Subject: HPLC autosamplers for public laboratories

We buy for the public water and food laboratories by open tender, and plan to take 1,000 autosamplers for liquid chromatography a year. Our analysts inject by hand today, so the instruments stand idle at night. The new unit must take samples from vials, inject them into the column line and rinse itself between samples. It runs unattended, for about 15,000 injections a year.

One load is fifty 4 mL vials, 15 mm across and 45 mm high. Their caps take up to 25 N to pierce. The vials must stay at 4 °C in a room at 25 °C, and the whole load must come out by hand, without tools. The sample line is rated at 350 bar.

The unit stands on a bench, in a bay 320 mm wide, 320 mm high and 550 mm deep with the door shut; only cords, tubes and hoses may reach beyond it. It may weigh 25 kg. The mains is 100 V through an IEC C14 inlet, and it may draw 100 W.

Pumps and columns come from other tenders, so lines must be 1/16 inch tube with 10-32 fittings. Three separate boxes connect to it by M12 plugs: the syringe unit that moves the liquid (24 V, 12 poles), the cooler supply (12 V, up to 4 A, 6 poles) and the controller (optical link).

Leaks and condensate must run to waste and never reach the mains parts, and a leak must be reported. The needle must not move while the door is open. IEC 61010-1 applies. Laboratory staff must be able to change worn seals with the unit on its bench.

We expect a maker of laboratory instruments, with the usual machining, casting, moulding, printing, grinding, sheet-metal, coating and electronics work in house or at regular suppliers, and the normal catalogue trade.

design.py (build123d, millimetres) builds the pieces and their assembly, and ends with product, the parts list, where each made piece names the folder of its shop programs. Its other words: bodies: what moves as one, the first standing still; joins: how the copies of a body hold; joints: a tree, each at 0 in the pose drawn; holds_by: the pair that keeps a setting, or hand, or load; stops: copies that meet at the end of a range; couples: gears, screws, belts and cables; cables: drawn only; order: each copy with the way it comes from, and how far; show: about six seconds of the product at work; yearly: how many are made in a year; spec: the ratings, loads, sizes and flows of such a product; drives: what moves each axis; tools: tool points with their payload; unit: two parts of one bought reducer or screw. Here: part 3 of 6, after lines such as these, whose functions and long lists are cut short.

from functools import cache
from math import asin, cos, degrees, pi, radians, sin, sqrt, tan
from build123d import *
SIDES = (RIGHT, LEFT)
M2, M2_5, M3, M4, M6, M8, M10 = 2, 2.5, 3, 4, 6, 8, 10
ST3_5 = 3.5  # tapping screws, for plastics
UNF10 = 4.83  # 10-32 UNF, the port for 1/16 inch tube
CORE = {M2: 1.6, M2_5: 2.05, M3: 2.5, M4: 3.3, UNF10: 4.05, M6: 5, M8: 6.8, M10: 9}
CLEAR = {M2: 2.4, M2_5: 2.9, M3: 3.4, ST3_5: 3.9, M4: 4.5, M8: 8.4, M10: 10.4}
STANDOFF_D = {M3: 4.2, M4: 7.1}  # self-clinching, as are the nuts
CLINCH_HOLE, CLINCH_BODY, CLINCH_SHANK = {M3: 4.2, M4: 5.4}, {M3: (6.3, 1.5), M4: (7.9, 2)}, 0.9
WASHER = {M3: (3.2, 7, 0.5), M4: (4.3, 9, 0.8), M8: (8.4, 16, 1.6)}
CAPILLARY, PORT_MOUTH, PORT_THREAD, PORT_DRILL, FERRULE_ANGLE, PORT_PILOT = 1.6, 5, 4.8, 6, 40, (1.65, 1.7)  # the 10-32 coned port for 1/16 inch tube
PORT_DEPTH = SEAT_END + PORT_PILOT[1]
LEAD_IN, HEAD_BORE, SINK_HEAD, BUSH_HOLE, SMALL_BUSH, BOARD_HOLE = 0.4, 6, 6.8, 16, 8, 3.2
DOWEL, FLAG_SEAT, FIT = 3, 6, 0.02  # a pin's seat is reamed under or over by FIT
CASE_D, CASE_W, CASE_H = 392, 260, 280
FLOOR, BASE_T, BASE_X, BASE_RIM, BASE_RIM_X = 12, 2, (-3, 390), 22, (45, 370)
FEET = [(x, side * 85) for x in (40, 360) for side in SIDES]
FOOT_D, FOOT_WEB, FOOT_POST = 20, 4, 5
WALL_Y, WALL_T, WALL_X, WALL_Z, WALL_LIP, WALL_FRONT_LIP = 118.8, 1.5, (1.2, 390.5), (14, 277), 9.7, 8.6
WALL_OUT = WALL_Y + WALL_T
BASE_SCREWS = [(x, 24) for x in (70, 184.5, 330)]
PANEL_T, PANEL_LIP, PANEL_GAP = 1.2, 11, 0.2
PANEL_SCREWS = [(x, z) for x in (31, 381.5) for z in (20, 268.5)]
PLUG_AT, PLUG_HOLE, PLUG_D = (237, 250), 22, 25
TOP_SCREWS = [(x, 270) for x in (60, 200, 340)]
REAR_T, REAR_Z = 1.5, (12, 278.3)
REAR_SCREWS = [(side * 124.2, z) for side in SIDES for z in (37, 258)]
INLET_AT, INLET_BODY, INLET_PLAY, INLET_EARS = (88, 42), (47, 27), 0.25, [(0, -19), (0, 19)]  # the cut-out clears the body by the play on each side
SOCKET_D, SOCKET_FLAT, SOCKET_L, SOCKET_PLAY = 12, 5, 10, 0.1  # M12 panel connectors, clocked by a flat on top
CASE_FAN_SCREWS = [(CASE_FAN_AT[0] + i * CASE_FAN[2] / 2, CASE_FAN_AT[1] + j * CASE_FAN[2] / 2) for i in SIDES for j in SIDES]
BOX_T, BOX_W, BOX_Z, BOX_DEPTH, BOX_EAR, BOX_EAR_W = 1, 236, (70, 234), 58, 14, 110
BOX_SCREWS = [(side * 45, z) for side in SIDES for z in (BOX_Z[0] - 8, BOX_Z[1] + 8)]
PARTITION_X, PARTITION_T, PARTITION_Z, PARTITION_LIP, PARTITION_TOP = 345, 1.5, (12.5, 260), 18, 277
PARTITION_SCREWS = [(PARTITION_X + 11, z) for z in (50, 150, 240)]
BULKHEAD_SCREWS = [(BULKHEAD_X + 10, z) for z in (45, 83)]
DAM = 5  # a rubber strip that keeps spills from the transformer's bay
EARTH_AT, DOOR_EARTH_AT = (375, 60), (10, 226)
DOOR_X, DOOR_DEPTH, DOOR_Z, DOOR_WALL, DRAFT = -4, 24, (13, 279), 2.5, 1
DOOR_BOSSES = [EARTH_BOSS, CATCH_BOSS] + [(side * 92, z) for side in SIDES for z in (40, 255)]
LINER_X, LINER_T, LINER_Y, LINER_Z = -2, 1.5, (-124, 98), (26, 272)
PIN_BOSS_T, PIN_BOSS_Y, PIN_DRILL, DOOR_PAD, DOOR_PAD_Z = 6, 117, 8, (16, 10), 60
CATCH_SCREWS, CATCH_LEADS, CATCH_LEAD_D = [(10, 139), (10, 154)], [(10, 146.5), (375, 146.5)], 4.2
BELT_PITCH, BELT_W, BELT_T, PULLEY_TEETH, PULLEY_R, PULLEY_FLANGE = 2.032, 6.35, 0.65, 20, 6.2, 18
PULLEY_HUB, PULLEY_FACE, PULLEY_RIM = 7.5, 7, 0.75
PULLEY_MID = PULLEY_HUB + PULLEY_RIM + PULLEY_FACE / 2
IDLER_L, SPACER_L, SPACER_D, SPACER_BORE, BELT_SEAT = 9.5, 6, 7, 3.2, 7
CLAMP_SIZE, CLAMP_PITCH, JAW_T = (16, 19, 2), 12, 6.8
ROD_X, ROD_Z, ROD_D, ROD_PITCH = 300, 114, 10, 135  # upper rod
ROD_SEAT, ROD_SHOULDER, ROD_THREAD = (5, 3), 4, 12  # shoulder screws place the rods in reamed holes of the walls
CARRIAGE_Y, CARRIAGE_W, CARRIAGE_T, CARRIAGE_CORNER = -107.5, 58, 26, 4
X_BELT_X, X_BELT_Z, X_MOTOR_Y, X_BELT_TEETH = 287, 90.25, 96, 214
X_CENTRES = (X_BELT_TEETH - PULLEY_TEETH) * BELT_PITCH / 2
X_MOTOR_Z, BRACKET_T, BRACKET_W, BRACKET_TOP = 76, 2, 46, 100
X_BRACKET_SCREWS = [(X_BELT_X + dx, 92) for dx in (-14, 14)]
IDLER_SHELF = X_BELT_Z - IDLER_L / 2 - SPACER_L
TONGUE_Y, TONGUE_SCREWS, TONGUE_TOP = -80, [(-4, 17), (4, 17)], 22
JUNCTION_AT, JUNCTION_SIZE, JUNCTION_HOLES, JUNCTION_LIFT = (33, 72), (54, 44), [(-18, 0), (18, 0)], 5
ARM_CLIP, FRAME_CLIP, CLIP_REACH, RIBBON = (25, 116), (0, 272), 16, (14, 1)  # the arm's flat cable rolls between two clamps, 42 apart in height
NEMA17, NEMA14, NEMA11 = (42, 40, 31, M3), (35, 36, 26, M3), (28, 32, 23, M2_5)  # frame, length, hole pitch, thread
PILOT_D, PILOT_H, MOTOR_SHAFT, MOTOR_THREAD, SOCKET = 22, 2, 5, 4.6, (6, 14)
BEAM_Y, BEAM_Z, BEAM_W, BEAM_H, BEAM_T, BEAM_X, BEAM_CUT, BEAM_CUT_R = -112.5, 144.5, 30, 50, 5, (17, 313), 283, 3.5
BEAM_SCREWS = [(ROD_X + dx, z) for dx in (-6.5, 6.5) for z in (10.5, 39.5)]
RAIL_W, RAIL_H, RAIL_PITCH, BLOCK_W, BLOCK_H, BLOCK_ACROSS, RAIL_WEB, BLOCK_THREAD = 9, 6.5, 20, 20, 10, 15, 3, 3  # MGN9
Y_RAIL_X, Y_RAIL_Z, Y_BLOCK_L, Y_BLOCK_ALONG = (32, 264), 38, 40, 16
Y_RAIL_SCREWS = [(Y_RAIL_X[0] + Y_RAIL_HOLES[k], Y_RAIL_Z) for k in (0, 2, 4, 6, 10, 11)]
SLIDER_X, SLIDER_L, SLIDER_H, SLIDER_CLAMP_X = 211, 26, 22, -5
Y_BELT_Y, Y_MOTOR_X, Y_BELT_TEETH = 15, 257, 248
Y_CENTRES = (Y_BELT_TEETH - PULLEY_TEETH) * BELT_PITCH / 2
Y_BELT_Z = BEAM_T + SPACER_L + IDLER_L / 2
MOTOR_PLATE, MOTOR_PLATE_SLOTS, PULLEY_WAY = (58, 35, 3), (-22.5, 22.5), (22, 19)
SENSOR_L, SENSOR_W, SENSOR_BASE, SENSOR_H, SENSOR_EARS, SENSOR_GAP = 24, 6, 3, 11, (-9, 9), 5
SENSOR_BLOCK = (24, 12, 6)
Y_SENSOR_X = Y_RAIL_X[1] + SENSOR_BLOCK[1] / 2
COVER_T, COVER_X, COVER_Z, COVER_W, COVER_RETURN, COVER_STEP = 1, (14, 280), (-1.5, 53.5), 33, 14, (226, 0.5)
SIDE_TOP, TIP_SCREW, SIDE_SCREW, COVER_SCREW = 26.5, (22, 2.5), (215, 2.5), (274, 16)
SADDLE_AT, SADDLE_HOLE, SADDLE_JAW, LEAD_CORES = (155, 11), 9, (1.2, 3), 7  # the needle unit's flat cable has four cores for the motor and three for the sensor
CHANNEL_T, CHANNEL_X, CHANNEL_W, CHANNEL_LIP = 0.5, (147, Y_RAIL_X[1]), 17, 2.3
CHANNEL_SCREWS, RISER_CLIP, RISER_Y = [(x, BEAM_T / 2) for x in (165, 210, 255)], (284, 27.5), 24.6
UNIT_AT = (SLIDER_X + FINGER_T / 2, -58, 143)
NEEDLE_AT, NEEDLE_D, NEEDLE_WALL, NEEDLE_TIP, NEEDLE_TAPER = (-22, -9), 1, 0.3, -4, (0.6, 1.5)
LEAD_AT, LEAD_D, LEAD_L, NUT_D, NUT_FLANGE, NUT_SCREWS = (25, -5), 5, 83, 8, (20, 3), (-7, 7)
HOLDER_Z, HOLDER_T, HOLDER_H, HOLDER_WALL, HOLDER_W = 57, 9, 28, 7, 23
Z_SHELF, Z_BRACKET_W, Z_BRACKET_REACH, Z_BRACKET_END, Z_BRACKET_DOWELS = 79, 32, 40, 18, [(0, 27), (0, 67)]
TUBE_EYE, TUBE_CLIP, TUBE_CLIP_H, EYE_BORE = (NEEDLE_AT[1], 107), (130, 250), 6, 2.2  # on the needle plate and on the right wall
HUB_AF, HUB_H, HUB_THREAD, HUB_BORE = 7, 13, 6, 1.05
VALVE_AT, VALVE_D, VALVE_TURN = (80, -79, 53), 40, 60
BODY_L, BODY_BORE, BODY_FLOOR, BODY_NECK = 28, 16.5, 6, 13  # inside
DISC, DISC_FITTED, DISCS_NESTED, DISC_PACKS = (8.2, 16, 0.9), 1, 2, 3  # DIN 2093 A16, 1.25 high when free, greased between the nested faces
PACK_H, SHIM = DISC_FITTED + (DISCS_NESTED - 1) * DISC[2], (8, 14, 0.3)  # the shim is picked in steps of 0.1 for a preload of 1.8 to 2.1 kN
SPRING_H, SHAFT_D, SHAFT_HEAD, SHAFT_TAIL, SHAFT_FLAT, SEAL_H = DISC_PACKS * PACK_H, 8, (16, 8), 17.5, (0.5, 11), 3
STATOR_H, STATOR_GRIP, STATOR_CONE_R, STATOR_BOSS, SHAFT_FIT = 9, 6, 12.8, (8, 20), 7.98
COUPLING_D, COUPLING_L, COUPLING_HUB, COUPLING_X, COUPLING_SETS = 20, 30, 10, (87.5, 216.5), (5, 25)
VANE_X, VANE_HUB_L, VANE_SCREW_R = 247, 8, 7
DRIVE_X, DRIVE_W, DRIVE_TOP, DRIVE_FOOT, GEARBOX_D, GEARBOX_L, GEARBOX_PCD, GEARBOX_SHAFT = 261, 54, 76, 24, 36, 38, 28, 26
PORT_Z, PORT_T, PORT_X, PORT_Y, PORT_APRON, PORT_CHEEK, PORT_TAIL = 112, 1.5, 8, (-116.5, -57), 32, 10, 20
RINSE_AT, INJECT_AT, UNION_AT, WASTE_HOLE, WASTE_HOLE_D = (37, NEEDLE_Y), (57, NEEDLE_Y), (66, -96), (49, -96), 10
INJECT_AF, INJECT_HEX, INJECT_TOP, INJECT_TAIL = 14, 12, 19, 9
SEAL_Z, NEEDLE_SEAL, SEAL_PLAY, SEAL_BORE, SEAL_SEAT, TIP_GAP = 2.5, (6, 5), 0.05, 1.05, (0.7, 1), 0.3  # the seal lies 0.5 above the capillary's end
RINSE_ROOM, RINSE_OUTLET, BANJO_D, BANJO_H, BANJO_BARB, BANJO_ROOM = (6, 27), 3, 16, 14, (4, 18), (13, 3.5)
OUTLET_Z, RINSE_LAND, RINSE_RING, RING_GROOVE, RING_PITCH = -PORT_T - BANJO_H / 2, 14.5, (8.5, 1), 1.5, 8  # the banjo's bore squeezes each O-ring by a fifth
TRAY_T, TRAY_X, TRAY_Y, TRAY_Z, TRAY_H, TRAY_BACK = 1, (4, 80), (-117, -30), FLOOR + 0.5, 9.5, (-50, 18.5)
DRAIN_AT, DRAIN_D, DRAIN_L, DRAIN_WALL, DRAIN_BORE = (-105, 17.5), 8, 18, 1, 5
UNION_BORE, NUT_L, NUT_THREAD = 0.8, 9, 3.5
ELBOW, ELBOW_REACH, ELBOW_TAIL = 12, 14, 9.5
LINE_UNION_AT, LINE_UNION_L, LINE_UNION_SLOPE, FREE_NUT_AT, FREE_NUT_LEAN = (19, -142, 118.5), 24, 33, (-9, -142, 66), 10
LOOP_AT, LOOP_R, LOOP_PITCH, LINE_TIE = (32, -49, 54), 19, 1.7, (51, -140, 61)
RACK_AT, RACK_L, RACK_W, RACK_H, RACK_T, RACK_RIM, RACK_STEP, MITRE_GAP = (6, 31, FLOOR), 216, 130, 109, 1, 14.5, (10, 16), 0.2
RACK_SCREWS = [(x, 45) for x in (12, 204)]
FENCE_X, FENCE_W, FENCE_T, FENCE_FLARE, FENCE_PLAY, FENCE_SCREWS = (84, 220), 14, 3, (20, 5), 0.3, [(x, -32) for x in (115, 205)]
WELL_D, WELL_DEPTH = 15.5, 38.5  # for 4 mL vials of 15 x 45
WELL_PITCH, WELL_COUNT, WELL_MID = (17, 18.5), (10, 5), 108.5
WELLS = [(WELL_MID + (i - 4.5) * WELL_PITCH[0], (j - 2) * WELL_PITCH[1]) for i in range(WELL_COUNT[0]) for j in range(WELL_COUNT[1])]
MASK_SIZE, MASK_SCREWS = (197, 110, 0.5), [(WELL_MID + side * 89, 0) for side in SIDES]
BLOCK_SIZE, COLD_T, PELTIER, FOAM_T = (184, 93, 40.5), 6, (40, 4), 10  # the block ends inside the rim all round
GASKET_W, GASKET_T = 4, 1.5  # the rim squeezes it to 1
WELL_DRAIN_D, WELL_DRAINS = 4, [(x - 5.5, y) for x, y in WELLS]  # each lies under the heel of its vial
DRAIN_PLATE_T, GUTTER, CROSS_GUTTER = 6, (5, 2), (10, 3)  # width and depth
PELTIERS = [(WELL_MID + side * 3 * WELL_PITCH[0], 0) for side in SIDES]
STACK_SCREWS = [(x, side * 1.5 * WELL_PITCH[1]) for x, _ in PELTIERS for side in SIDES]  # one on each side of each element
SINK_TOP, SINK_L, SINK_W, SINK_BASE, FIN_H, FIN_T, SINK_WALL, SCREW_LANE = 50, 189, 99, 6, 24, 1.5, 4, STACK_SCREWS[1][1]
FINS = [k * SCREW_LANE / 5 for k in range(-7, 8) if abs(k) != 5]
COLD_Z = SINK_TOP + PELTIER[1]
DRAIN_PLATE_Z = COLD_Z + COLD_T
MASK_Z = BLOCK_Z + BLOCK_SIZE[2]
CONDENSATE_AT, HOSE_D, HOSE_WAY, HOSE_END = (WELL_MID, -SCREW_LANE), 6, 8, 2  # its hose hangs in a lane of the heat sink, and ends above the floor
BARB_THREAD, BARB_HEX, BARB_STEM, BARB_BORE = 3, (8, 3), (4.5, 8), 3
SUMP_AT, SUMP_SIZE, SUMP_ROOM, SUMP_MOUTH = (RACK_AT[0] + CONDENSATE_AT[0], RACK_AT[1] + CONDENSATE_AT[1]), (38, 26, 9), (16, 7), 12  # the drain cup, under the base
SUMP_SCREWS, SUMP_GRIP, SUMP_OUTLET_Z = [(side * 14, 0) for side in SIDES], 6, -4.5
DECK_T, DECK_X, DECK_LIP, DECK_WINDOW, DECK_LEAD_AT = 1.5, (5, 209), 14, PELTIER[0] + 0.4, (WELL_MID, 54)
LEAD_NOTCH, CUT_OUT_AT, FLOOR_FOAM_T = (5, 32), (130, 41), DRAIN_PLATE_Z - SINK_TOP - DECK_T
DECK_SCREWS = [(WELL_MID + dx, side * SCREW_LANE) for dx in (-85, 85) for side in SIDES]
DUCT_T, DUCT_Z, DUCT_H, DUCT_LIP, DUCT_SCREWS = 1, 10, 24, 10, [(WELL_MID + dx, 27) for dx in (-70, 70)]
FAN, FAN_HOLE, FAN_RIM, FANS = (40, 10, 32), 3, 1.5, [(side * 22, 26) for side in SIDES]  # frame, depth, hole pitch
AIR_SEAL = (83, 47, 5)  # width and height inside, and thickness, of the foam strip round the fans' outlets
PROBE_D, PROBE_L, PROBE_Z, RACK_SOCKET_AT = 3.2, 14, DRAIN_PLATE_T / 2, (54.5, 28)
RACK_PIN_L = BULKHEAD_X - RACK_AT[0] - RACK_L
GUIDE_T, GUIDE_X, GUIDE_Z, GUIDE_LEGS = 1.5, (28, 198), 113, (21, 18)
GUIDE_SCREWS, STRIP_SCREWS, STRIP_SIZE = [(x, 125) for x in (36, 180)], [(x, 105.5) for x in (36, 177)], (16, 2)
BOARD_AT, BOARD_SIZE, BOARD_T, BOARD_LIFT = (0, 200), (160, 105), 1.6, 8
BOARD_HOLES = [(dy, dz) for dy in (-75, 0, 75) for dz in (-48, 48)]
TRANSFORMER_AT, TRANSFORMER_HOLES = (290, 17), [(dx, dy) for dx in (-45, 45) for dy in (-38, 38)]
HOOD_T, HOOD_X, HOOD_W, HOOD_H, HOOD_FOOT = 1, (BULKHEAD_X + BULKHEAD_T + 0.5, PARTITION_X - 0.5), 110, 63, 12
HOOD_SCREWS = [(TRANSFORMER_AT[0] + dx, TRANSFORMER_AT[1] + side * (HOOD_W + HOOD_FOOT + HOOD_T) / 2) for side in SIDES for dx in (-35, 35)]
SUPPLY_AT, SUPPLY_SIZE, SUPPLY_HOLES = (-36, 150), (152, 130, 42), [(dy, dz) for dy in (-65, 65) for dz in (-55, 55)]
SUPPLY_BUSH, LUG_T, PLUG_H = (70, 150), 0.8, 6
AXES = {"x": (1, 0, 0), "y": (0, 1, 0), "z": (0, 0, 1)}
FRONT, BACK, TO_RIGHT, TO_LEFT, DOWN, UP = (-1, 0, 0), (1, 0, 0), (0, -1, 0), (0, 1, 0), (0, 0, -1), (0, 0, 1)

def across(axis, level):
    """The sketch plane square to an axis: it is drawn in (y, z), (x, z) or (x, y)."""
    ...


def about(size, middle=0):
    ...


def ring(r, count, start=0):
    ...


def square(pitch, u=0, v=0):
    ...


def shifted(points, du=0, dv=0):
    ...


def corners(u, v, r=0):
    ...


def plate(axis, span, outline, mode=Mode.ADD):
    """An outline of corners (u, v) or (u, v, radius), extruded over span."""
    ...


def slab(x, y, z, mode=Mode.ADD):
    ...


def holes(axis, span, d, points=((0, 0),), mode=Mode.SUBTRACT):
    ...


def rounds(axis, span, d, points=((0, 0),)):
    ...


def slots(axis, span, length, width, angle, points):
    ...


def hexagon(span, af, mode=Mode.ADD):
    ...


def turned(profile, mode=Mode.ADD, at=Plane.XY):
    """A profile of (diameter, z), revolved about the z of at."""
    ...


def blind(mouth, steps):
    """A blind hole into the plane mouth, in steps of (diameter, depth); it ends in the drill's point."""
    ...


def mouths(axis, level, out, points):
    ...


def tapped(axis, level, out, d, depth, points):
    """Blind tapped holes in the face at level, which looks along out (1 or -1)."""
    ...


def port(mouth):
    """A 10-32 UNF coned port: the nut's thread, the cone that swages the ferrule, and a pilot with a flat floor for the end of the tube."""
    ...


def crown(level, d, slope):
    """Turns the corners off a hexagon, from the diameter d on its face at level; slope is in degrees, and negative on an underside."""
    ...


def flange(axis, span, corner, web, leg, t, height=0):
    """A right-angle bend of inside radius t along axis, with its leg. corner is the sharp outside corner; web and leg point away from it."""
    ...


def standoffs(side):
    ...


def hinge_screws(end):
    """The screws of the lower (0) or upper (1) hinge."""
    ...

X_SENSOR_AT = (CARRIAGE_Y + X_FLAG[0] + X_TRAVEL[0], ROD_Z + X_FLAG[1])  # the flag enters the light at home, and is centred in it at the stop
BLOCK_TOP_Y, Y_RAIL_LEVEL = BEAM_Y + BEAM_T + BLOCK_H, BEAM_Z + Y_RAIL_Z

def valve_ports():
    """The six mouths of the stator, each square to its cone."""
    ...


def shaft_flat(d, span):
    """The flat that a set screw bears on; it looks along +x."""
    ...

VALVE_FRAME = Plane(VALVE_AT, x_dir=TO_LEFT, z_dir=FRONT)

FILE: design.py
def make_rack_deck():
    t, thick, half = DECK_T, (0, DECK_T), RACK_W / 2 - RACK_T
    with BuildPart() as part:
        slab(DECK_X, about(2 * half - 4 * t), thick)
        for side in SIDES:
            flange("x", DECK_X, (side * half, t), (-side, 0), (0, -1), t, DECK_LIP)
        holes("y", about(RACK_W), CLINCH_HOLE[M3], shifted(RACK_SCREWS, 0, -SINK_TOP))
        for x, y in PELTIERS:
            slab(about(DECK_WINDOW, x), about(DECK_WINDOW, y), thick, Mode.SUBTRACT)
            slab((x, x + (DECK_WINDOW / 2 + LEAD_NOTCH[0]) * (1 if x < WELL_MID else -1)), about(LEAD_NOTCH[1], y), thick, Mode.SUBTRACT)
        holes("z", thick, CLEAR[M3], DECK_SCREWS)
        holes("z", thick, 2 * M3, STACK_SCREWS)
        holes("z", thick, HOSE_WAY, [CONDENSATE_AT])
        slots("z", thick, 14, 7, 0, [DECK_LEAD_AT])
    return part.part


def make_heat_sink():
    """Its top is milled flat."""
    span = about(SINK_L, WELL_MID)
    with BuildPart() as part:
        slab(span, about(SINK_W), (-SINK_BASE, 0))
        for fin in [about(FIN_T, y) for y in FINS] + [about(SINK_WALL, side * (SINK_W - SINK_WALL) / 2) for side in SIDES]:
            slab(span, fin, (-SINK_BASE - FIN_H, -SINK_BASE))
        holes("z", (-SINK_BASE, 0), CLEAR[M3], STACK_SCREWS)
        holes("z", (-SINK_BASE, 0), HOSE_WAY, [CONDENSATE_AT])
        holes("y", (SINK_W / 2 - SINK_WALL, SINK_W / 2), M4, shifted([CUT_OUT_AT], 0, -SINK_TOP))
        holes("z", (-SINK_BASE, 0), M3, DECK_SCREWS)
        for side in SIDES:
            holes("y", about(SINK_WALL, side * (SINK_W - SINK_WALL) / 2), M3, shifted(DUCT_SCREWS, 0, -SINK_TOP))
    return part.part


def make_air_duct():
    t, half, (x0, x1) = DUCT_T, SINK_W / 2 + DUCT_T, about(SINK_L, WELL_MID)
    with BuildPart() as part:
        slab((x0, x1), about(2 * half - 4 * t), (0, t))
        for side in SIDES:
            flange("x", (x0 + PANEL_GAP, x1), (side * half, 0), (-side, 0), (0, 1), t, DUCT_H)
        flange("y", about(2 * half - 4 * t - 2 * PANEL_GAP), (x0 - 2 * t, 0), (1, 0), (0, 1), t, DUCT_LIP)
        holes("y", about(2 * half), CLEAR[M3], shifted(DUCT_SCREWS, 0, -DUCT_Z))
        holes("z", (0, t), HOSE_D + 0.5, [CONDENSATE_AT])
    return part.part


def make_cold_plate():
    """One on each element, milled flat on both faces; it makes room for the floor foam. All faces of the stack have heat-conducting grease."""
    with BuildPart() as part:
        slab(about(PELTIER[0]), about(PELTIER[0]), (0, COLD_T))
    return part.part


def make_drain_plate():
    """Gathers what condenses in the wells: a gutter under each row, and a deeper one across them to the outlet. Heat-conducting silicone seals it to the block."""
    (length, width, _), t, (first, last) = BLOCK_SIZE, DRAIN_PLATE_T, (WELL_DRAINS[0], WELL_DRAINS[-1])
    with BuildPart() as part:
        slab(about(length, WELL_MID), about(width), (0, t))
        slots("z", (t - GUTTER[1], t), last[0] - first[0] + GUTTER[0], GUTTER[0], 0, [((first[0] + last[0]) / 2, y) for _, y in WELLS[:WELL_COUNT[1]]])
        slots("z", (t - CROSS_GUTTER[1], t), last[1] - first[1] + CROSS_GUTTER[0], CROSS_GUTTER[0], 90, [(WELL_MID, 0)])
        holes("z", (0, t), M6, [CONDENSATE_AT])
        holes("z", (0, t), CLEAR[M3], STACK_SCREWS)
        blind(mouths("x", WELL_MID + length / 2, 1, [(0, PROBE_Z)])[0], [(PROBE_D, PROBE_L)])
    return part.part


def make_drain_cup():
    """Hangs under the base and catches the drip from the rack's hose, so that the rack slides out with nothing to undo. Its own hose goes to the waste bottle"""
    (length, width, high), (room_d, room_h) = SUMP_SIZE, SUMP_ROOM
    with BuildPart() as part:
        plate("z", (-high, 0), corners(about(length), about(width), 3))
        holes("z", (-room_h, 0), room_d)
        holes("y", (0, width / 2), CORE[M6], [(0, SUMP_OUTLET_Z)])
        holes("y", (width / 2 - BARB_THREAD - 1, width / 2), M6, [(0, SUMP_OUTLET_Z)])
        holes("z", (-high, 0), CLEAR[M3], SUMP_SCREWS)
        holes("z", (-high, -SUMP_GRIP), HEAD_BORE, SUMP_SCREWS)
    return part.part


def make_well_block():
    length, width, high = BLOCK_SIZE
    with BuildPart() as part:
        slab(about(length, WELL_MID), about(width), (0, high))
        holes("z", (high - WELL_DEPTH, high), WELL_D, WELLS)
        holes("z", (0, high - WELL_DEPTH), WELL_DRAIN_D, WELL_DRAINS)
        tapped("z", 0, -1, M3, 10, STACK_SCREWS)
        tapped("z", high, 1, M3, 7, MASK_SCREWS)
    return part.part


def make_well_mask():
    """Black film, held 1 under the rim by a foam gasket: no metal joins the cold block to the shell."""
    length, width, t = MASK_SIZE
    with BuildPart() as part:
        plate("z", (0, t), corners(about(length, WELL_MID), about(width), 2))
        holes("z", (0, t), WELL_D, WELLS)
        holes("z", (0, t), CLEAR[M3], MASK_SCREWS)
    return part.part


def make_floor_foam():
    """Keeps moist air from the block's underside; the ways of the elements' leads and of the drain hose are stopped with silicone."""
    thick = (0, FLOOR_FOAM_T)
    with BuildPart() as part:
        slab(about(BLOCK_SIZE[0], WELL_MID), about(BLOCK_SIZE[1]), thick)
        for x, y in PELTIERS:
            slab(about(DECK_WINDOW, x), about(2 * (SCREW_LANE + M3), y), thick, Mode.SUBTRACT)
        slab([x for x, _ in PELTIERS], about(LEAD_NOTCH[1]), thick, Mode.SUBTRACT)
        slab(about(FOAM_T, DECK_LEAD_AT[0]), (CONDENSATE_AT[1] - FOAM_T / 2, DECK_LEAD_AT[1]), thick, Mode.SUBTRACT)
    return part.part


def make_side_foam():
    with BuildPart() as part:
        slab(about(BLOCK_SIZE[0]), (0, MASK_Z - COLD_Z), (0, FOAM_T))
    return part.part


def make_end_foam():
    with BuildPart() as part:
        slab(about(BLOCK_SIZE[1] + 2 * FOAM_T), (0, MASK_Z - COLD_Z), (0, FOAM_T))
        slab(about(FOAM_T), (0, COLD_T + PROBE_Z + 4), (0, FOAM_T), Mode.SUBTRACT)  # way for the probe's lead, stopped with silicone
    return part.part


def make_rack_guide():
    t, (reach, high) = GUIDE_T, GUIDE_LEGS
    with BuildPart() as part:
        slab(GUIDE_X, (-reach, -2 * t), (0, t))
        flange("x", GUIDE_X, (0, 0), (-1, 0), (0, 1), t, high)
        holes("y", (-t, 0), CLEAR[M3], shifted(GUIDE_SCREWS, 0, -GUIDE_Z))
        slots("z", (0, t), 12, CLEAR[M4], 90, shifted(STRIP_SCREWS, 0, -WALL_Y))
    return part.part


STRIP_Y = RACK_AT[1] + RACK_W / 2 + 0.2


def make_guide_strip():
    """Set in the guide's slots, it lines the rack up with the arm."""
    (width, t), (x0, x1) = STRIP_SIZE, GUIDE_X
    with BuildPart() as part:
        plate("z", (-t, 0), [(x0, 3), (x0 + 8, 0), (x1, 0), (x1, width), (x0, width)])
        holes("z", (-t, 0), CLINCH_HOLE[M4], shifted(STRIP_SCREWS, 0, -STRIP_Y))
    return part.part


# Boards

def bare_board(size, points):
    plate("z", (0, BOARD_T), corners(about(size[0]), about(size[1]), 2))
    holes("z", (0, BOARD_T), BOARD_HOLE, points)


def make_main_board():
    with BuildPart() as part:
        bare_board(BOARD_SIZE, BOARD_HOLES)
    return part.part


def make_arm_board():
    with BuildPart() as part:
        bare_board(JUNCTION_SIZE, JUNCTION_HOLES)
    return part.part


# Standard parts

PAN_HEAD, CAP_HEAD, KEY = {M2: (4, 1.6), M3: (5.6, 2.4), M4: (8, 3.1), ST3_5: (6.6, 2.9)}, {M2_5: 4.5, M3: 5.5, M4: 7}, {M2_5: 2, M3: 2.5, M4: 3}
LOW_HEAD, HOLDER_STUD = {M3: (5.7, 1.6), M4: (9, 2.2)}, 4


# Screws with captive washers: what each kind is sold as, its screw, and its washers (diameter, height) from the work upward
CAPTIVE = {"TOOTHED": ("pan head screw {} with captive toothed washer", "ISO7045", {M3: [(6, 0.8)], M4: [(8, 0.8)]}),
           "SEMS": ("pan head screw {} with captive spring and plain washers", "ISO7045", {M3: [(7, 0.5), (5.2, 0.7)], M4: [(9, 0.8), (7, 1)]}),
           "SPRUNG": ("socket cap screw {} with captive conical spring washer", "ISO4762", {M3: [(7, 0.7)]})}


def screw_sizes(standard):
    """Its kind, its thread, its length below the work's face, and its washers."""
    kind, size = standard.split()
    d, length = map(float, size.lstrip("M").split("x"))
    washers = CAPTIVE[kind][2][d] if kind in CAPTIVE else []
    return kind, d, length - sum(h for _, h in washers), washers


def domed_head(d, h, rim, crown):
    with BuildSketch(Plane.XZ) as sketch:
        with BuildLine():
            Polyline((crown / 2, h), (0, h), (0, 0), (d / 2, 0), (d / 2, rim))
            RadiusArc((d / 2, rim), (crown / 2, h), -0.55 * d)
        make_face()
    revolve(sketch.sketch, Axis.Z)


@cache
def make_screw(standard):
    kind, d, length, washers = screw_sizes(standard)
    with BuildPart() as part:
        rounds("z", (-length, 0), d)
        if washers:
            level = 0
            for washer_d, h in washers:
                rounds("z", (level, level + h), washer_d)
                level += h
            add(make_screw(standard.replace(kind, CAPTIVE[kind][1])).moved(Pos(0, 0, level)))
        elif kind == "SHOULDER":
            rounds("z", (-ROD_SHOULDER, 0), ROD_SEAT[0] - FIT)
            rounds("z", (0, d), 9)
            hexagon((0.45 * d, d), KEY[M3], Mode.SUBTRACT)
        elif kind in ("ISO7045", "TAPPING", "LOW"):
            head, h = (LOW_HEAD if kind == "LOW" else PAN_HEAD)[d]
            domed_head(head, h, 0.45 * h, 0.55 * head)
            for u, v in ((0.5 * head, 0.12 * head), (0.12 * head, 0.5 * head)):
                slab(about(u), about(v), (0.4 * h, h), Mode.SUBTRACT)
        elif kind == "ISO4762":
            rounds("z", (0, d), CAP_HEAD[d])
            hexagon((0.45 * d, d), KEY[d], Mode.SUBTRACT)
        elif kind == "ISO7380":
            domed_head(1.9 * d, 0.55 * d, 0.33, 0.8 * d)
            hexagon((0.2 * d, 0.55 * d), 0.625 * d, Mode.SUBTRACT)
        elif kind == "ISO10642":
            turned([(0, 0), (2.24 * d, 0), (d, -0.62 * d), (0, -0.62 * d)])
            hexagon((-0.4 * d, 0), 2, Mode.SUBTRACT)
        else:
            hexagon((-0.55 * d, 0), d / 2, Mode.SUBTRACT)
    return part.part


@cache
def make_ring(bore, d, h):
    with BuildPart() as part:
        turned([(bore, 0), (d, 0), (d, h), (bore, h)])
    return part.part


@cache
def make_dowel(d, length):
    with BuildPart() as part:
        rounds("z", (0, length), d)
        chamfer(part.edges().filter_by(GeomType.CIRCLE), d / 10)
    return part.part


@cache
def make_nut(d, af, h):
    with BuildPart() as part:
        hexagon((0, h), af)
        holes("z", (0, h), d)
    return part.part


@cache
def make_clinch_nut(d):
    (body, h), hole = CLINCH_BODY[d], CLINCH_HOLE[d]
    with BuildPart() as part:
        turned([(d, -CLINCH_SHANK), (hole, -CLINCH_SHANK), (hole, 0), (body, 0), (body, h), (d, h)])
    return part.part


@cache
def make_lock_nut():
    with BuildPart() as part:
        hexagon((0, 2.4), 5.5)
        turned([(0, 2.4), (5.2, 2.4), (4.4, 4), (0, 4)])
        holes("z", (0, 4), M3)
    return part.part


def make_cable_holder(height):
    """A post with an M3 stud; the tube slides through its eye, along x."""
    with BuildPart() as part:
        rounds("z", (-HOLDER_STUD, 0), M3)
        hexagon((0, height - EYE_BORE / 2), 5.5)
        rounds("x", about(5), EYE_BORE + 2.8, [(0, height)])
        holes("x", about(7), EYE_BORE, [(0, height)])
    return part.part


@cache
def make_ribbon_clamp():
    """A post with an M3 stud; its head grips the flat cable, which runs along x."""
    width, t = RIBBON
    with BuildPart() as part:
        rounds("z", (-HOLDER_STUD, 0), M3)
        hexagon((0, CLIP_REACH), 5.5)
        slab(about(10), about(t + 4), about(width + 4, CLIP_REACH))
        slab(about(10), about(t + 0.1), about(width + 0.5, CLIP_REACH), Mode.SUBTRACT)
    return part.part


def make_disc_springs():
    """Packs of nested discs, set against each other at their squeezed height; the lowest stands on its rim."""
    bore, d, t = *DISC[:2], DISCS_NESTED * DISC[2]
    with BuildPart() as part:
        for k in range(DISC_PACKS):
            low, high = k * PACK_H, (k + 1) * PACK_H
            down, up = ((d, d - 1), (bore, bore + 1))[::-1 if k % 2 else 1]
            turned([(down[0], low), (down[1], low), (up[0], high - t), (up[0], high), (up[1], high), (down[0], low + t)])
    return part.part


@cache
def make_o_ring(bore, cord):
    with BuildPart() as part:
        Torus((bore + cord) / 2, cord / 2)
    return part.part


@cache
def make_jaw_coupling():
    """Two hubs and the elastic spider between their jaws."""
    with BuildPart() as part:
        rounds("z", (0, COUPLING_L), COUPLING_D - 1)
        for hub in ((0, COUPLING_HUB + 0.5), (COUPLING_L - COUPLING_HUB - 0.5, COUPLING_L)):
            rounds("z", hub, COUPLING_D)
            holes("z", hub, SHAFT_D)
        holes("x", (0, COUPLING_D / 2), M4, [(0, z) for z in COUPLING_SETS])
    return part.part


def stepper_case(motor, z=0, bore=MOTOR_SHAFT + 0.1):
    """The stator stack between its end bells, from the face at z downward, with its socket on +x."""
    size, length = motor[:2]
    for span, corner in (((z - length, z), size / 8), ((z - 8, z), size / 14), ((z - length, z - length + 8), size / 14)):
        a, b = size / 2, size / 2 - corner
        plate("z", span, [(a, -b), (a, b), (b, a), (-b, a), (-a, b), (-a, -b), (-b, -a), (b, -a)])
    slab((size / 2, size / 2 + SOCKET[0]), about(SOCKET[1]), (z - length + 1, z - length + 1 + SOCKET[0]))
    holes("z", (z - length + 8, z - 8), 0.6 * size + 0.4)
    holes("z", (z - length + 2, z), bore)


def rotor_drum(motor, z=0):
    size, length = motor[:2]
    rounds("z", (z - length + 8.2, z - 8.2), 0.6 * size)
    rounds("z", (z - length + 2.05, z), MOTOR_SHAFT)


@cache
def make_stepper(motor):
    with BuildPart() as part:
        stepper_case(motor)
        rounds("z", (0, PILOT_H), PILOT_D)
        holes("z", (0, PILOT_H), MOTOR_SHAFT + 0.1)
        holes("z", (-MOTOR_THREAD, 0), motor[3], square(motor[2]))
    return part.part


@cache
def make_rotor(motor, shaft, flat=True):
    with BuildPart() as part:
        rotor_drum(motor)
        rounds("z", (0, shaft), MOTOR_SHAFT)
        if flat:
            shaft_flat(MOTOR_SHAFT, (PILOT_H + 1, shaft))
    return part.part


def make_lead_nut():
    with BuildPart() as part:
        turned([(LEAD_D + 0.1, -7), (NUT_D, -7), (NUT_D, 0), (NUT_FLANGE[0], 0), (NUT_FLANGE[0], NUT_FLANGE[1]), (LEAD_D + 0.1, NUT_FLANGE[1])])
        holes("z", (0, NUT_FLANGE[1]), WASHER[M3][0], [(0, y) for y in NUT_SCREWS])
    return part.part


def make_gearmotor():
    with BuildPart() as part:
        stepper_case(NEMA17, -GEARBOX_L)
        rounds("z", (-GEARBOX_L, 0), GEARBOX_D)
        rounds("z", (0, PILOT_H), PILOT_D)
        holes("z", (-20, PILOT_H), SHAFT_D + 0.1)
        holes("z", (-19.05, -11.95), 26.2)
        holes("z", (-MOTOR_THREAD - 1, 0), M3, ring(GEARBOX_PCD / 2, 4, 45))
    return part.part


def make_gearmotor_shaft():
    with BuildPart() as part:
        rounds("z", (-19, -12), 26)
        rounds("z", (-12, GEARBOX_SHAFT), SHAFT_FIT)
        shaft_flat(SHAFT_D, (PILOT_H + 2, GEARBOX_SHAFT))
    return part.part


def toothed_wheel(z):
    top = z + PULLEY_RIM + PULLEY_FACE
    rounds("z", (z, top), 2 * PULLEY_R)
    holes("z", (z + PULLEY_RIM, top), 1.1, ring(PULLEY_R - 0.1, PULLEY_TEETH, 9))
    for low in (z, top):
        rounds("z", (low, low + PULLEY_RIM), PULLEY_FLANGE)
    return top + PULLEY_RIM


@cache
def make_pulley():
    with BuildPart() as part:
        rounds("z", (0, PULLEY_HUB), 13)
        holes("z", (0, toothed_wheel(PULLEY_HUB)), MOTOR_SHAFT)
        holes("x", (0, PULLEY_FLANGE / 2), M3, [(0, PULLEY_HUB / 2)])
    return part.part


@cache
def make_idler():
    with BuildPart() as part:
        holes("z", (0, toothed_wheel(0.5)), 5.1)
        holes("z", (2.95, IDLER_L - 2.95), 7.1)
    return part.part


@cache
def make_idler_race():
    with BuildPart() as part:
        rounds("z", (0, IDLER_L), 5)
        rounds("z", (3, IDLER_L - 3), 7)
        holes("z", (0, IDLER_L), SPACER_BORE)
    return part.part


def make_belt(centres):
    """Only its back; the teeth, which lie in the grooves of pulleys and clamps, are not drawn"""
    with BuildPart() as part:
        with BuildSketch():
            with Locations((-centres / 2, 0)):
                SlotCenterToCenter(centres, 2 * (PULLEY_R + BELT_T))
                SlotCenterToCenter(centres, 2 * PULLEY_R, mode=Mode.SUBTRACT)
        extrude(amount=BELT_W / 2, both=True)
    return part.part


def rail_section(span, play, mode):
    half, groove = RAIL_W / 2 + play, RAIL_W / 2 - 0.8 + play
    side = [(half, 0), (half, 3.7), (groove, 4.5), (half, 5.3), (half, RAIL_H + play)]
    plate("x", span, side + [(-y, z) for y, z in side[::-1]], mode)


def make_rail(length, at):
    with BuildPart() as part:
        rail_section((0, length), 0, Mode.ADD)
        holes("z", (0, RAIL_H), 3.5, [(x, 0) for x in at])
        holes("z", (RAIL_WEB, RAIL_H), HEAD_BORE, [(x, 0) for x in at])
    return part.part


def make_rail_block(length, along):
    with BuildPart() as part:
        slab(about(length - 10), about(BLOCK_W), (2, BLOCK_H))
        slab(about(length), about(BLOCK_W - 0.6), (2.2, BLOCK_H - 0.4))
        rail_section(about(length), 0.02, Mode.SUBTRACT)
        tapped("z", BLOCK_H, 1, M3, BLOCK_THREAD, [(x, y) for x in about(along) for y in about(BLOCK_ACROSS)])
    return part.part


@cache
def make_photosensor():
    with BuildPart() as part:
        slab(about(SENSOR_L), about(SENSOR_W), (0, SENSOR_BASE))
        slab(about(SENSOR_L / 2), about(SENSOR_W), (0, SENSOR_H))
        slab(about(SENSOR_GAP), about(SENSOR_W), (SENSOR_BASE, SENSOR_H), Mode.SUBTRACT)
        holes("z", (0, SENSOR_BASE), 3.2, [(x, 0) for x in SENSOR_EARS])
    return part.part


def make_leak_sensor():
    with BuildPart() as part:
        slab((-2, 0), about(9), (-7, 4))
        slab((-8, 0), about(9), (-12, -5))
        holes("x", (-2, 0), 3.2)
    return part.part


@cache
def make_tube_nut():
    """A 10-32 nut with its ferrule, whose cone lies in that of the port; its origin is the mouth of the port."""
    neck, nose = 3.9, 1.9
    cone = [(d, -PORT_DRILL - (CORE[UNF10] - d) / 2 / tan(radians(FERRULE_ANGLE / 2))) for d in (neck, nose)]
    with BuildPart() as part:
        hexagon((1, NUT_L), 6.35)
        crown(NUT_L, 5.5, 35)
        turned([(0, 1), (UNF10, 1), (UNF10, -NUT_THREAD), (neck, -NUT_THREAD), *cone, (0, cone[1][1])])
        holes("z", (-PORT_DEPTH, NUT_L), CAPILLARY + 0.1)
    return part.part


@cache
def make_hose_barb():
    (af, hex_h), (stem_d, stem_l) = BARB_HEX, BARB_STEM
    with BuildPart() as part:
        rounds("z", (-BARB_THREAD, 0), M6)
        hexagon((0, hex_h), af)
        rounds("z", (hex_h, hex_h + stem_l), stem_d)
        holes("z", (-BARB_THREAD, hex_h + stem_l), BARB_BORE)
    return part.part


def make_bulkhead_elbow():
    """One port is in its tail, and the other looks along x."""
    middle = ELBOW / 2
    with BuildPart() as part:
        slab((-middle, ELBOW_REACH), about(ELBOW), (0, ELBOW))
        rounds("z", (-ELBOW_TAIL, 0), M8)
        port(Plane((ELBOW_REACH, 0, middle), z_dir=BACK))
        port(Plane((0, 0, -ELBOW_TAIL), z_dir=DOWN))
        holes("z", (-ELBOW_TAIL, middle + UNION_BORE), UNION_BORE)
        holes("x", (-UNION_BORE, ELBOW_REACH), UNION_BORE - 0.1, [(0, middle)])
    return part.part


def make_banjo():
    """Its smooth bore has a lead-in for the O-rings at each edge; its barb looks along x."""
    (barb_d, reach), (room_d, room_h), half, bore = BANJO_BARB, BANJO_ROOM, BANJO_H / 2, M10 + 0.1
    with BuildPart() as part:
        rounds("z", (-half, half), BANJO_D)
        rounds("x", (0, reach), barb_d)
        upper = [(0, half), (bore + 0.8, half), (bore, half - 1), (bore, room_h / 2 + 0.5), (bore + 0.6, room_h / 2), (room_d, room_h / 2)]
        turned(upper + [(d, -z) for d, z in upper[::-1]], Mode.SUBTRACT)
        holes("x", (0, reach), barb_d - 1.5)
    return part.part


def make_line_union():
    with BuildPart() as part:
        hexagon((-LINE_UNION_L, 0), 8)
        turned([(7.6, -12.5), (10, -12.5), (10, -11.5), (7.6, -11.5)], Mode.SUBTRACT)
        port(Plane.XY)
        port(Plane((0, 0, -LINE_UNION_L), z_dir=DOWN))
        holes("z", (-LINE_UNION_L, 0), UNION_BORE)
    return part.part


def make_cable_tie(bore):
    with BuildPart() as part:
        slab((bore / 2, bore / 2 + 4.5), about(4.5), about(4.5))
        rounds("z", about(2.5), bore + 2)
        holes("z", about(4.5), bore)
    return part.part


@cache
def make_snap_bush(hole, t, bore, head):
    """It snaps into a hole in sheet of thickness t; with no bore it is a domed plug."""
    skirt = [(hole - 2, -t - 2.5), (hole - 0.6, -t - 2.5), (hole + 0.8, -t), (hole - 0.1, -t), (hole - 0.1, 0), (head, 0)]
    with BuildPart() as part:
        if bore:
            turned(skirt + [(head, 0.7), (head - 1, 1.2), (bore, 1.2), (bore, 0), (hole - 2, 0)] if bore < hole - 2 else skirt + [(head, 1.2), (bore, 1.2)])
        else:
            turned(skirt + [(hole - 2, 0)])
            with BuildSketch(Plane.XZ):
                with BuildLine():
                    Polyline((0, 2.6), (0, 0), (head / 2, 0), (head / 2, 0.8))
                    RadiusArc((head / 2, 0.8), (0, 2.6), -45)
                make_face()
            revolve(axis=Axis.Z)
        for u, v in ((hole + 2, 2), (2, hole + 2)):
            slab(about(u), about(v), (-t - 2.5, 0), Mode.SUBTRACT)
    return part.part


def make_wire_saddle():
    """Its jaws snap shut on the flat cable, so that the free loop feeds no slack into the arm."""
    leg, way = SADDLE_HOLE / 2 - 0.1, about(LEAD_CORES * RIBBON[1] + 0.2)
    with BuildPart() as part:
        slab(about(SADDLE_HOLE + 3), about(SADDLE_HOLE + 3), (0, 2))
        slab(about(5), about(SADDLE_HOLE + 1), SADDLE_JAW)
        for side in SIDES:
            plate("x", about(4), [(side * y, z) for y, z in ((leg, 0), (leg, -COVER_T), (leg + 0.5, -COVER_T), (leg - 0.2, -COVER_T - 1.6), (leg - 0.8, -COVER_T - 1.6), (leg - 0.8, 0))])
        slab(way, way, (0, SADDLE_JAW[0]), Mode.SUBTRACT)
        slab(about(RIBBON[1]), way, SADDLE_JAW, Mode.SUBTRACT)
    return part.part


def make_foot():
    """Its washer is screwed tight against the standoff."""
    h, post, washer = FLOOR - BASE_T, STANDOFF_D[M4] + 0.2, BASE_T - FOOT_POST
    with BuildPart() as part:
        turned([(post, 0), (FOOT_D, 0), (FOOT_D - 2, -h), (10, -h), (10, -FOOT_WEB), (CLEAR[M4], -FOOT_WEB), (CLEAR[M4], washer), (post, washer)])
    return part.part


def make_door_pad():
    """It pushes the rack home as the door shuts."""
    d, h = DOOR_PAD
    with BuildPart() as part:
        turned([(0, 0), (d, 0), (d - 2.6, -h), (0, -h)])
    return part.part


def make_dam():
    with BuildPart() as part:
        slab((-DAM, 0), about(2 * (WALL_OUT - BASE_T)), (0, DAM))
    return part.part


def make_air_seal():
    """It leads the fans' air through the bulkhead, and lets none return to the vials."""
    width, high, t = AIR_SEAL
    with BuildPart() as part:
        slab((-RACK_PIN_L, 0), about(width + 2 * t), (DAM, high + t))
        slab((-RACK_PIN_L, 0), about(width), (DAM, high), Mode.SUBTRACT)
    return part.part


def make_rim_gasket():
    """It keeps the rim off the cold mask, and condensate out of the rack."""
    (length, width, _), thick = MASK_SIZE, (0, GASKET_T)
    with BuildPart() as part:
        slab(about(length, WELL_MID), about(width), thick)
        slab(about(length - 2 * GASKET_W, WELL_MID), about(width - 2 * GASKET_W), thick, Mode.SUBTRACT)
    return part.part


def make_cut_out():
    with BuildPart() as part:
        rounds("z", (-SINK_WALL, 0), M4)
        hexagon((0, 7), 11)
    return part.part


def make_knob():
    with BuildPart() as part:
        turned([(0, -4), (M3, -4), (M3, 0), (15, 0), (15, 5.5), (13, 7), (8, 7), (8, 12), (0, 12)])
    return part.part


def make_catch():
    """Its x and z are those of the case; its y counts from the wall."""
    z = about(25, (CATCH_SCREWS[0][1] + CATCH_SCREWS[1][1]) / 2)
    pole = DOOR_X + LINER_X + LINER_T
    with BuildPart() as part:
        slab((pole + 0.8, WALL_X[0] - 0.2), (-5.5, 3.5), z)
        slab((0, 14), (0, 2), z)
        for y in (-3, 1):
            slab((pole, 0), about(1.2, y), (z[0] + 3, z[1] - 3))
        holes("y", (0, 2), CLEAR[M3], CATCH_SCREWS)
    return part.part


def make_ring_lug(d):
    with BuildPart() as part:
        rounds("z", (0, LUG_T), 2 * d)
        slab((0, d + 8), about(3.5), (0, LUG_T))
        slab((d + 3, d + 8), about(3.5), (0, 3))
        holes("z", (0, LUG_T), d + 0.3)
    return part.part


def make_transformer():
    with BuildPart() as part:
        plate("z", (0, 2), corners(about(102), about(90), 3))
        slab(about(76), about(96), (12, 50))
        plate("z", (2, 60), corners(about(62), about(66), 8))
        slab((38, 43), about(60), (12, 24))
        holes("z", (0, 2), CLEAR[M4], TRANSFORMER_HOLES)
    return part.part


def make_supply():
    """An angle chassis with its heat sink, capacitors and terminal strip."""
    width, high, deep = SUPPLY_SIZE
    with BuildPart() as part:
        slab((0, 6), about(width), about(high))
        slab((0, deep), (-width / 2, 2 - width / 2), (22 - high / 2, high / 2))
        for k in range(1, 6):
            slab((0, deep - 6), about(2, 8 * k - width / 2), about(high - 40))
        rounds("x", (6, 38), 25, [(10, -25), (10, 25), (40, 35)])
        slab((6, 18), (width / 2 - 12, width / 2), about(44))
        holes("x", (0, 6), M3, SUPPLY_HOLES)
    return part.part


def make_inlet():
    """IEC 60320 C14, with its fuse drawer and rocker."""
    width, high = INLET_BODY
    with BuildPart() as part:
        slab(about(width), about(high), (-24, 0))
        slab(about(width + 3), about(high + 4), (0, 2))
        plate("z", (0, 2), corners(about(12), about(2 * INLET_EARS[1][1] + 8), 4))
        holes("z", (0, 2), CLEAR[M3], INLET_EARS)
        slab((-21, -10), about(19), (2, 5))
        slab((-8, -3), about(22), (2, 3))
        slab((-1, 21), about(17), (-14, 2), Mode.SUBTRACT)
    return part.part


def make_mains_plug():
    with BuildPart() as part:
        slab(about(22), about(17), (-14, 2))
        plate("z", (2, 28), corners(about(23), about(18), 4))
        turned([(0, 28), (14, 28), (9, 46), (0, 46)])
    return part.part

@cache
def make_panel_socket():
    with BuildPart() as part:
        turned([(8, 2), (SOCKET_D + 3, 2), (SOCKET_D + 3, 0), (SOCKET_D, 0), (SOCKET_D, -SOCKET_L), (0, -SOCKET_L), (0, -5), (8, -5)])
        slab((SOCKET_FLAT, SOCKET_D), about(SOCKET_D), (-SOCKET_L, 0), Mode.SUBTRACT)
    return part.part


def make_rack_plug():
    """Its nose floats, and finds the rack's socket."""
    with BuildPart() as part:
        turned([(0, RACK_PIN_L + 4), (6.5, RACK_PIN_L + 4), (7.8, RACK_PIN_L + 2), (7.8, 2), (SOCKET_D + 3, 2), (SOCKET_D + 3, 0), (SOCKET_D, 0), (SOCKET_D, -SOCKET_L), (0, -SOCKET_L)])
        slab((SOCKET_FLAT, SOCKET_D), about(SOCKET_D), (-SOCKET_L, 0), Mode.SUBTRACT)
    return part.part


def make_peltier():
    with BuildPart() as part:
        slab(about(PELTIER[0]), about(PELTIER[0]), (0, PELTIER[1]))
    return part.part


def make_fan(size, deep, pitch):
    with BuildPart() as part:
        plate("z", (0, deep), corners(about(size), about(size), 3))
        holes("z", (0, deep), size - 2 * FAN_RIM)
        rounds("z", (1, deep - 1), 0.45 * size)
        with BuildSketch(Plane.XY.offset(2)):
            with PolarLocations(0.34 * size, 7):
                Rectangle(0.31 * size, 2, rotation=20)
        extrude(amount=deep - 4)
        holes("z", (0, deep), FAN_HOLE, square(pitch))
    return part.part


# Places

def at(point, z=UP, x=None):
    return Location(Plane(point, x_dir=x, z_dir=z))


def spots(axis, level, points, origin=(0, 0, 0)):
    return [across(axis, level).from_local_coords(point) + Vector(origin) for point in points]


def heads(axis, level, out, points, origin=(0, 0, 0)):
    """Where screw heads bear, and the way that they look."""
    return [(point, Vector(AXES[axis]) * out) for point in spots(axis, level, points, origin)]


def both_sides(level, points, origin=(0, 0, 0)):
    return [head for side in SIDES for head in heads("y", side * level, side, points, origin)]


BEAM_AT, CARRIAGE_AT = Vector(0, BEAM_Y, BEAM_Z), Vector(ROD_X, CARRIAGE_Y, ROD_Z)
UNIT, RACK = Vector(UNIT_AT), Vector(RACK_AT)
SLIDER_AT = Vector(SLIDER_X, BLOCK_TOP_Y, Y_RAIL_LEVEL)
X_MOTOR_AT, Y_MOTOR_AT = Vector(X_BELT_X, X_MOTOR_Y, X_MOTOR_Z), BEAM_AT + (Y_MOTOR_X, Y_BELT_Y, -MOTOR_PLATE[2])
Z_MOTOR_AT = UNIT + (*LEAD_AT, Z_SHELF + BRACKET_T)
X_PULLEY_AT = Vector(X_BELT_X, X_MOTOR_Y, X_BELT_Z - PULLEY_MID)
Y_PULLEY_AT = BEAM_AT + (Y_MOTOR_X, Y_BELT_Y, Y_BELT_Z - PULLEY_MID)
X_IDLER_AT = Vector(X_BELT_X, X_MOTOR_Y - X_CENTRES, IDLER_SHELF + SPACER_L)
Y_IDLER_AT = BEAM_AT + (Y_MOTOR_X - Y_CENTRES, Y_BELT_Y, BEAM_T + SPACER_L)
TONGUE_AT = Vector(ROD_X - CARRIAGE_T / 2, TONGUE_Y, X_BELT_Z)
Y_CLAMP_AT = SLIDER_AT + (SLIDER_CLAMP_X, JAW_T, Y_BELT_Z - Y_RAIL_Z)
HUB_AT = UNIT + (*NEEDLE_AT, HOLDER_Z + HOLDER_T)
ARM_BOARD_AT = CARRIAGE_AT + (CARRIAGE_T / 2 + JUNCTION_LIFT, *JUNCTION_AT)
MAIN_BOARD_AT = Vector(PARTITION_X + BOARD_LIFT, *BOARD_AT)
GEARMOTOR_AT = Vector(DRIVE_X + BRACKET_T, *VALVE_AT[1:])
KEYED = Vector(0, sin(radians(VALVE_TURN / 2)), cos(radians(VALVE_TURN / 2)))  # the way that the valve's flats look, at load
VALVE, ROTOR = Location(VALVE_FRAME), at(VALVE_AT, FRONT, KEYED)
STATOR = VALVE * Pos(0, 0, BODY_L)
COUPLINGS = [at((x, *VALVE_AT[1:]), BACK, KEYED) for x in COUPLING_X]
VANE = at((VANE_X, *VALVE_AT[1:]), BACK, KEYED)
VALVE_MOUTHS = [Plane(STATOR * Location(mouth.offset(0.2))) for mouth in valve_ports()]
UNION_SEAT, WALL_UNION_AT = Vector(*UNION_AT, PORT_Z + WASHER[M8][2]), Vector(PLUG_AT[0], -WALL_Y, PLUG_AT[1])
LINE_UNION = Plane(LINE_UNION_AT, z_dir=(cos(radians(LINE_UNION_SLOPE)), 0, -sin(radians(LINE_UNION_SLOPE))))
FREE_NUT = Plane(FREE_NUT_AT, z_dir=(-sin(radians(FREE_NUT_LEAN)), 0, cos(radians(FREE_NUT_LEAN))))
PORT_TAIL_MOUTH, TIP_Z = Plane((*INJECT_AT, PORT_Z - INJECT_TAIL), z_dir=DOWN), PORT_Z + SEAL_Z + TIP_GAP
WALL_MOUTH, HUB_MOUTH = Plane(WALL_UNION_AT + (-ELBOW_REACH, ELBOW / 2, 0), z_dir=FRONT), Plane(HUB_AT + (0, 0, HUB_H), z_dir=UP)
LOOP_TIES = [at((LOOP_AT[0] + LOOP_R * sin(a), LOOP_AT[1] - LOOP_PITCH * a / (2 * pi), LOOP_AT[2] - LOOP_R * cos(a)), (cos(a), 0, sin(a)), TO_RIGHT) for a in map(radians, (45, 180, 225))]
DRAIN_KNEE = Vector(TRAY_X[0] - DRAIN_L, *DRAIN_AT)
LINER_BACK, REAR_X = DOOR_X + LINER_X + LINER_T, CASE_D - REAR_T
X_FLAG_L, FLAG_L = 36, 20

SLIDER_SCREWS = [(x, z) for x in about(Y_BLOCK_ALONG) for z in about(BLOCK_ACROSS)]
PANEL_POSTS = [head for side in SIDES for head in heads("y", side * WALL_Y, side, standoffs(side))]
ARM_CLIP_AT, FRAME_CLIP_AT = CARRIAGE_AT + (CARRIAGE_T / 2, *ARM_CLIP), Vector(PARTITION_X, *FRAME_CLIP)
TUBE_CLIP_AT, BANJO_AT = Vector(TUBE_CLIP[0], -WALL_Y, TUBE_CLIP[1]), Vector(*RINSE_AT, PORT_Z + OUTLET_Z)
RISER_CLIP_AT, SUMP = BEAM_AT + (RISER_CLIP[0], BEAM_T, RISER_CLIP[1]), Vector(*SUMP_AT, FLOOR - BASE_T)
BARBS = [Plane(RACK + (*CONDENSATE_AT, DRAIN_PLATE_Z), x_dir=TO_LEFT, z_dir=DOWN), Plane(SUMP + (0, SUMP_SIZE[1] / 2, SUMP_OUTLET_Z), x_dir=BACK, z_dir=TO_LEFT)]

# Each kind of screw: its standard and its places. Set screws, and all screws that turn or travel with an axis, go in with medium threadlocker.
# Toothed washers earth each painted sheet and the transformer's frame: they bite a pad that is masked from the paint, and the screw's thread bonds it to the clinched nut in the next
SCREWS = {
    "Foot screw": ("ISO7045 M4x5", heads("z", FLOOR - BASE_T - FOOT_WEB, -1, FEET)),
    "Base screw": ("TOOTHED M3x6", both_sides(WALL_OUT + BASE_T, BASE_SCREWS)),
    "Panel screw": ("TOOTHED M4x8", both_sides(CASE_W / 2, PANEL_SCREWS)),
    "Top screw": ("TOOTHED M3x6", both_sides(WALL_OUT, TOP_SCREWS)),
    "Partition screw": ("TOOTHED M3x6", both_sides(WALL_OUT, PARTITION_SCREWS)),
    "Bulkhead screw": ("TOOTHED M3x6", both_sides(WALL_OUT, BULKHEAD_SCREWS)),
    "Rear screw": ("ISO7045 M3x6", heads("x", CASE_D, 1, REAR_SCREWS)),
    "Box screw": ("TOOTHED M3x6", heads("x", CASE_D + BOX_T, 1, BOX_SCREWS)),
    "Inlet screw": ("ISO7045 M3x5", heads("x", CASE_D + 2, 1, shifted(INLET_EARS, *INLET_AT))),
    "Supply screw": ("ISO7045 M3x6", heads("x", REAR_X, -1, shifted(SUPPLY_HOLES, *SUPPLY_AT))),
    "Case fan screw": ("TAPPING 3.5x9.5", heads("x", REAR_X, -1, CASE_FAN_SCREWS)),
    "Transformer screw": ("TOOTHED M4x8", heads("z", FLOOR + 2, 1, shifted(TRANSFORMER_HOLES, *TRANSFORMER_AT))),
    "Hood screw": ("TOOTHED M3x6", heads("z", FLOOR + HOOD_T, 1, HOOD_SCREWS)),
    "Drain cup screw": ("ISO7045 M3x8", heads("z", -SUMP_GRIP, -1, SUMP_SCREWS, SUMP)),
    "Earth screw": ("ISO7045 M4x6", heads("z", FLOOR + 2 * LUG_T, 1, [EARTH_AT])),
    "Door earth screw": ("ISO7045 M3x5", heads("y", WALL_Y - LUG_T, -1, [DOOR_EARTH_AT])),
    "Board screw": ("ISO7045 M3x6", heads("x", BOARD_T, 1, BOARD_HOLES, MAIN_BOARD_AT)),
    "Lower hinge screw": ("SEMS M3x10", heads("y", WALL_Y, -1, hinge_screws(0))),
    "Upper hinge screw": ("SEMS M3x10", heads("y", WALL_Y, -1, hinge_screws(1))),
    "Catch screw": ("ISO7045 M3x5", heads("y", 2 - WALL_Y, 1, CATCH_SCREWS)),
    "Liner screw": ("TAPPING 3.5x9.5", heads("x", LINER_BACK + LUG_T, 1, DOOR_BOSSES[:1]) + heads("x", LINER_BACK, 1, DOOR_BOSSES[1:])),
    "Guide screw": ("SEMS M3x6", heads("y", WALL_Y - GUIDE_T, -1, GUIDE_SCREWS)),
    "Strip screw": ("SEMS M4x8", heads("z", GUIDE_Z + GUIDE_T, 1, STRIP_SCREWS)),
    "Fence screw": ("ISO7045 M3x8", heads("z", FLOOR + FENCE_T, 1, FENCE_SCREWS)),
    "Rod screw": ("SHOULDER M4x12", both_sides(WALL_OUT, [(ROD_X, ROD_Z), (ROD_X, ROD_Z + ROD_PITCH)])),
    "X bracket screw": ("ISO7045 M4x6", both_sides(WALL_OUT, X_BRACKET_SCREWS)),
    "X motor screw": ("ISO7045 M3x6", heads("z", BRACKET_T, 1, square(NEMA17[2]), X_MOTOR_AT)),
    "X pulley screw": ("ISO4026 M3x4", heads("x", 6, 1, [(0, PULLEY_HUB / 2)], X_PULLEY_AT)),
    "X idler screw": ("ISO4762 M3x25", heads("z", IDLER_L, 1, [(0, 0)], X_IDLER_AT)),
    "X clamp screw": ("ISO4762 M3x8", heads("x", -JAW_T - CLAMP_SIZE[2], -1, [(0, z) for z in about(CLAMP_PITCH)], TONGUE_AT)),
    "X sensor screw": ("ISO7045 M3x6", heads("x", PARTITION_X - SENSOR_BASE, -1, [(X_SENSOR_AT[0], X_SENSOR_AT[1] + ear) for ear in SENSOR_EARS])),
    "Tongue screw": ("ISO4762 M3x12", heads("x", -JAW_T, -1, shifted(TONGUE_SCREWS, 0, ROD_Z - X_BELT_Z), TONGUE_AT)),
    "Arm board screw": ("ISO7045 M3x12", heads("x", BOARD_T, 1, JUNCTION_HOLES, ARM_BOARD_AT)),
    "Beam screw": ("ISO7380 M4x12", heads("y", 0, -1, BEAM_SCREWS, BEAM_AT)),
    "Y rail screw": ("ISO4762 M3x6", heads("y", BEAM_T + RAIL_WEB, 1, Y_RAIL_SCREWS, BEAM_AT)),
    "Y motor screw": ("ISO10642 M3x6", heads("z", MOTOR_PLATE[2], 1, square(NEMA14[2]), Y_MOTOR_AT)),
    "Motor plate screw": ("ISO4762 M3x8", heads("z", 0, -1, [(x, 0) for x in MOTOR_PLATE_SLOTS], Y_MOTOR_AT)),
    "Y pulley screw": ("ISO4026 M3x4", heads("x", 6, 1, [(0, PULLEY_HUB / 2)], Y_PULLEY_AT)),
    "Y idler screw": ("ISO4762 M3x20", heads("z", IDLER_L, 1, [(0, 0)], Y_IDLER_AT)),
    "Y sensor screw": ("ISO7045 M3x12", heads("y", BEAM_T + SENSOR_BLOCK[2] + SENSOR_BASE, 1, [(Y_SENSOR_X, Y_RAIL_Z + ear) for ear in SENSOR_EARS], BEAM_AT)),
    "Channel screw": ("ISO7045 M2x4", heads("z", BEAM_H + CHANNEL_T, 1, CHANNEL_SCREWS, BEAM_AT)),
    "Side screw": ("ISO7045 M3x6", heads("y", BEAM_W + COVER_T, 1, [SIDE_SCREW], BEAM_AT)),
    "Cover screw": ("ISO7045 M3x6", heads("y", -COVER_T, -1, [TIP_SCREW, COVER_SCREW], BEAM_AT)),
    "Tip screw": ("SEMS M3x8", heads("y", COVER_W - COVER_T, 1, [TIP_SCREW], BEAM_AT)),
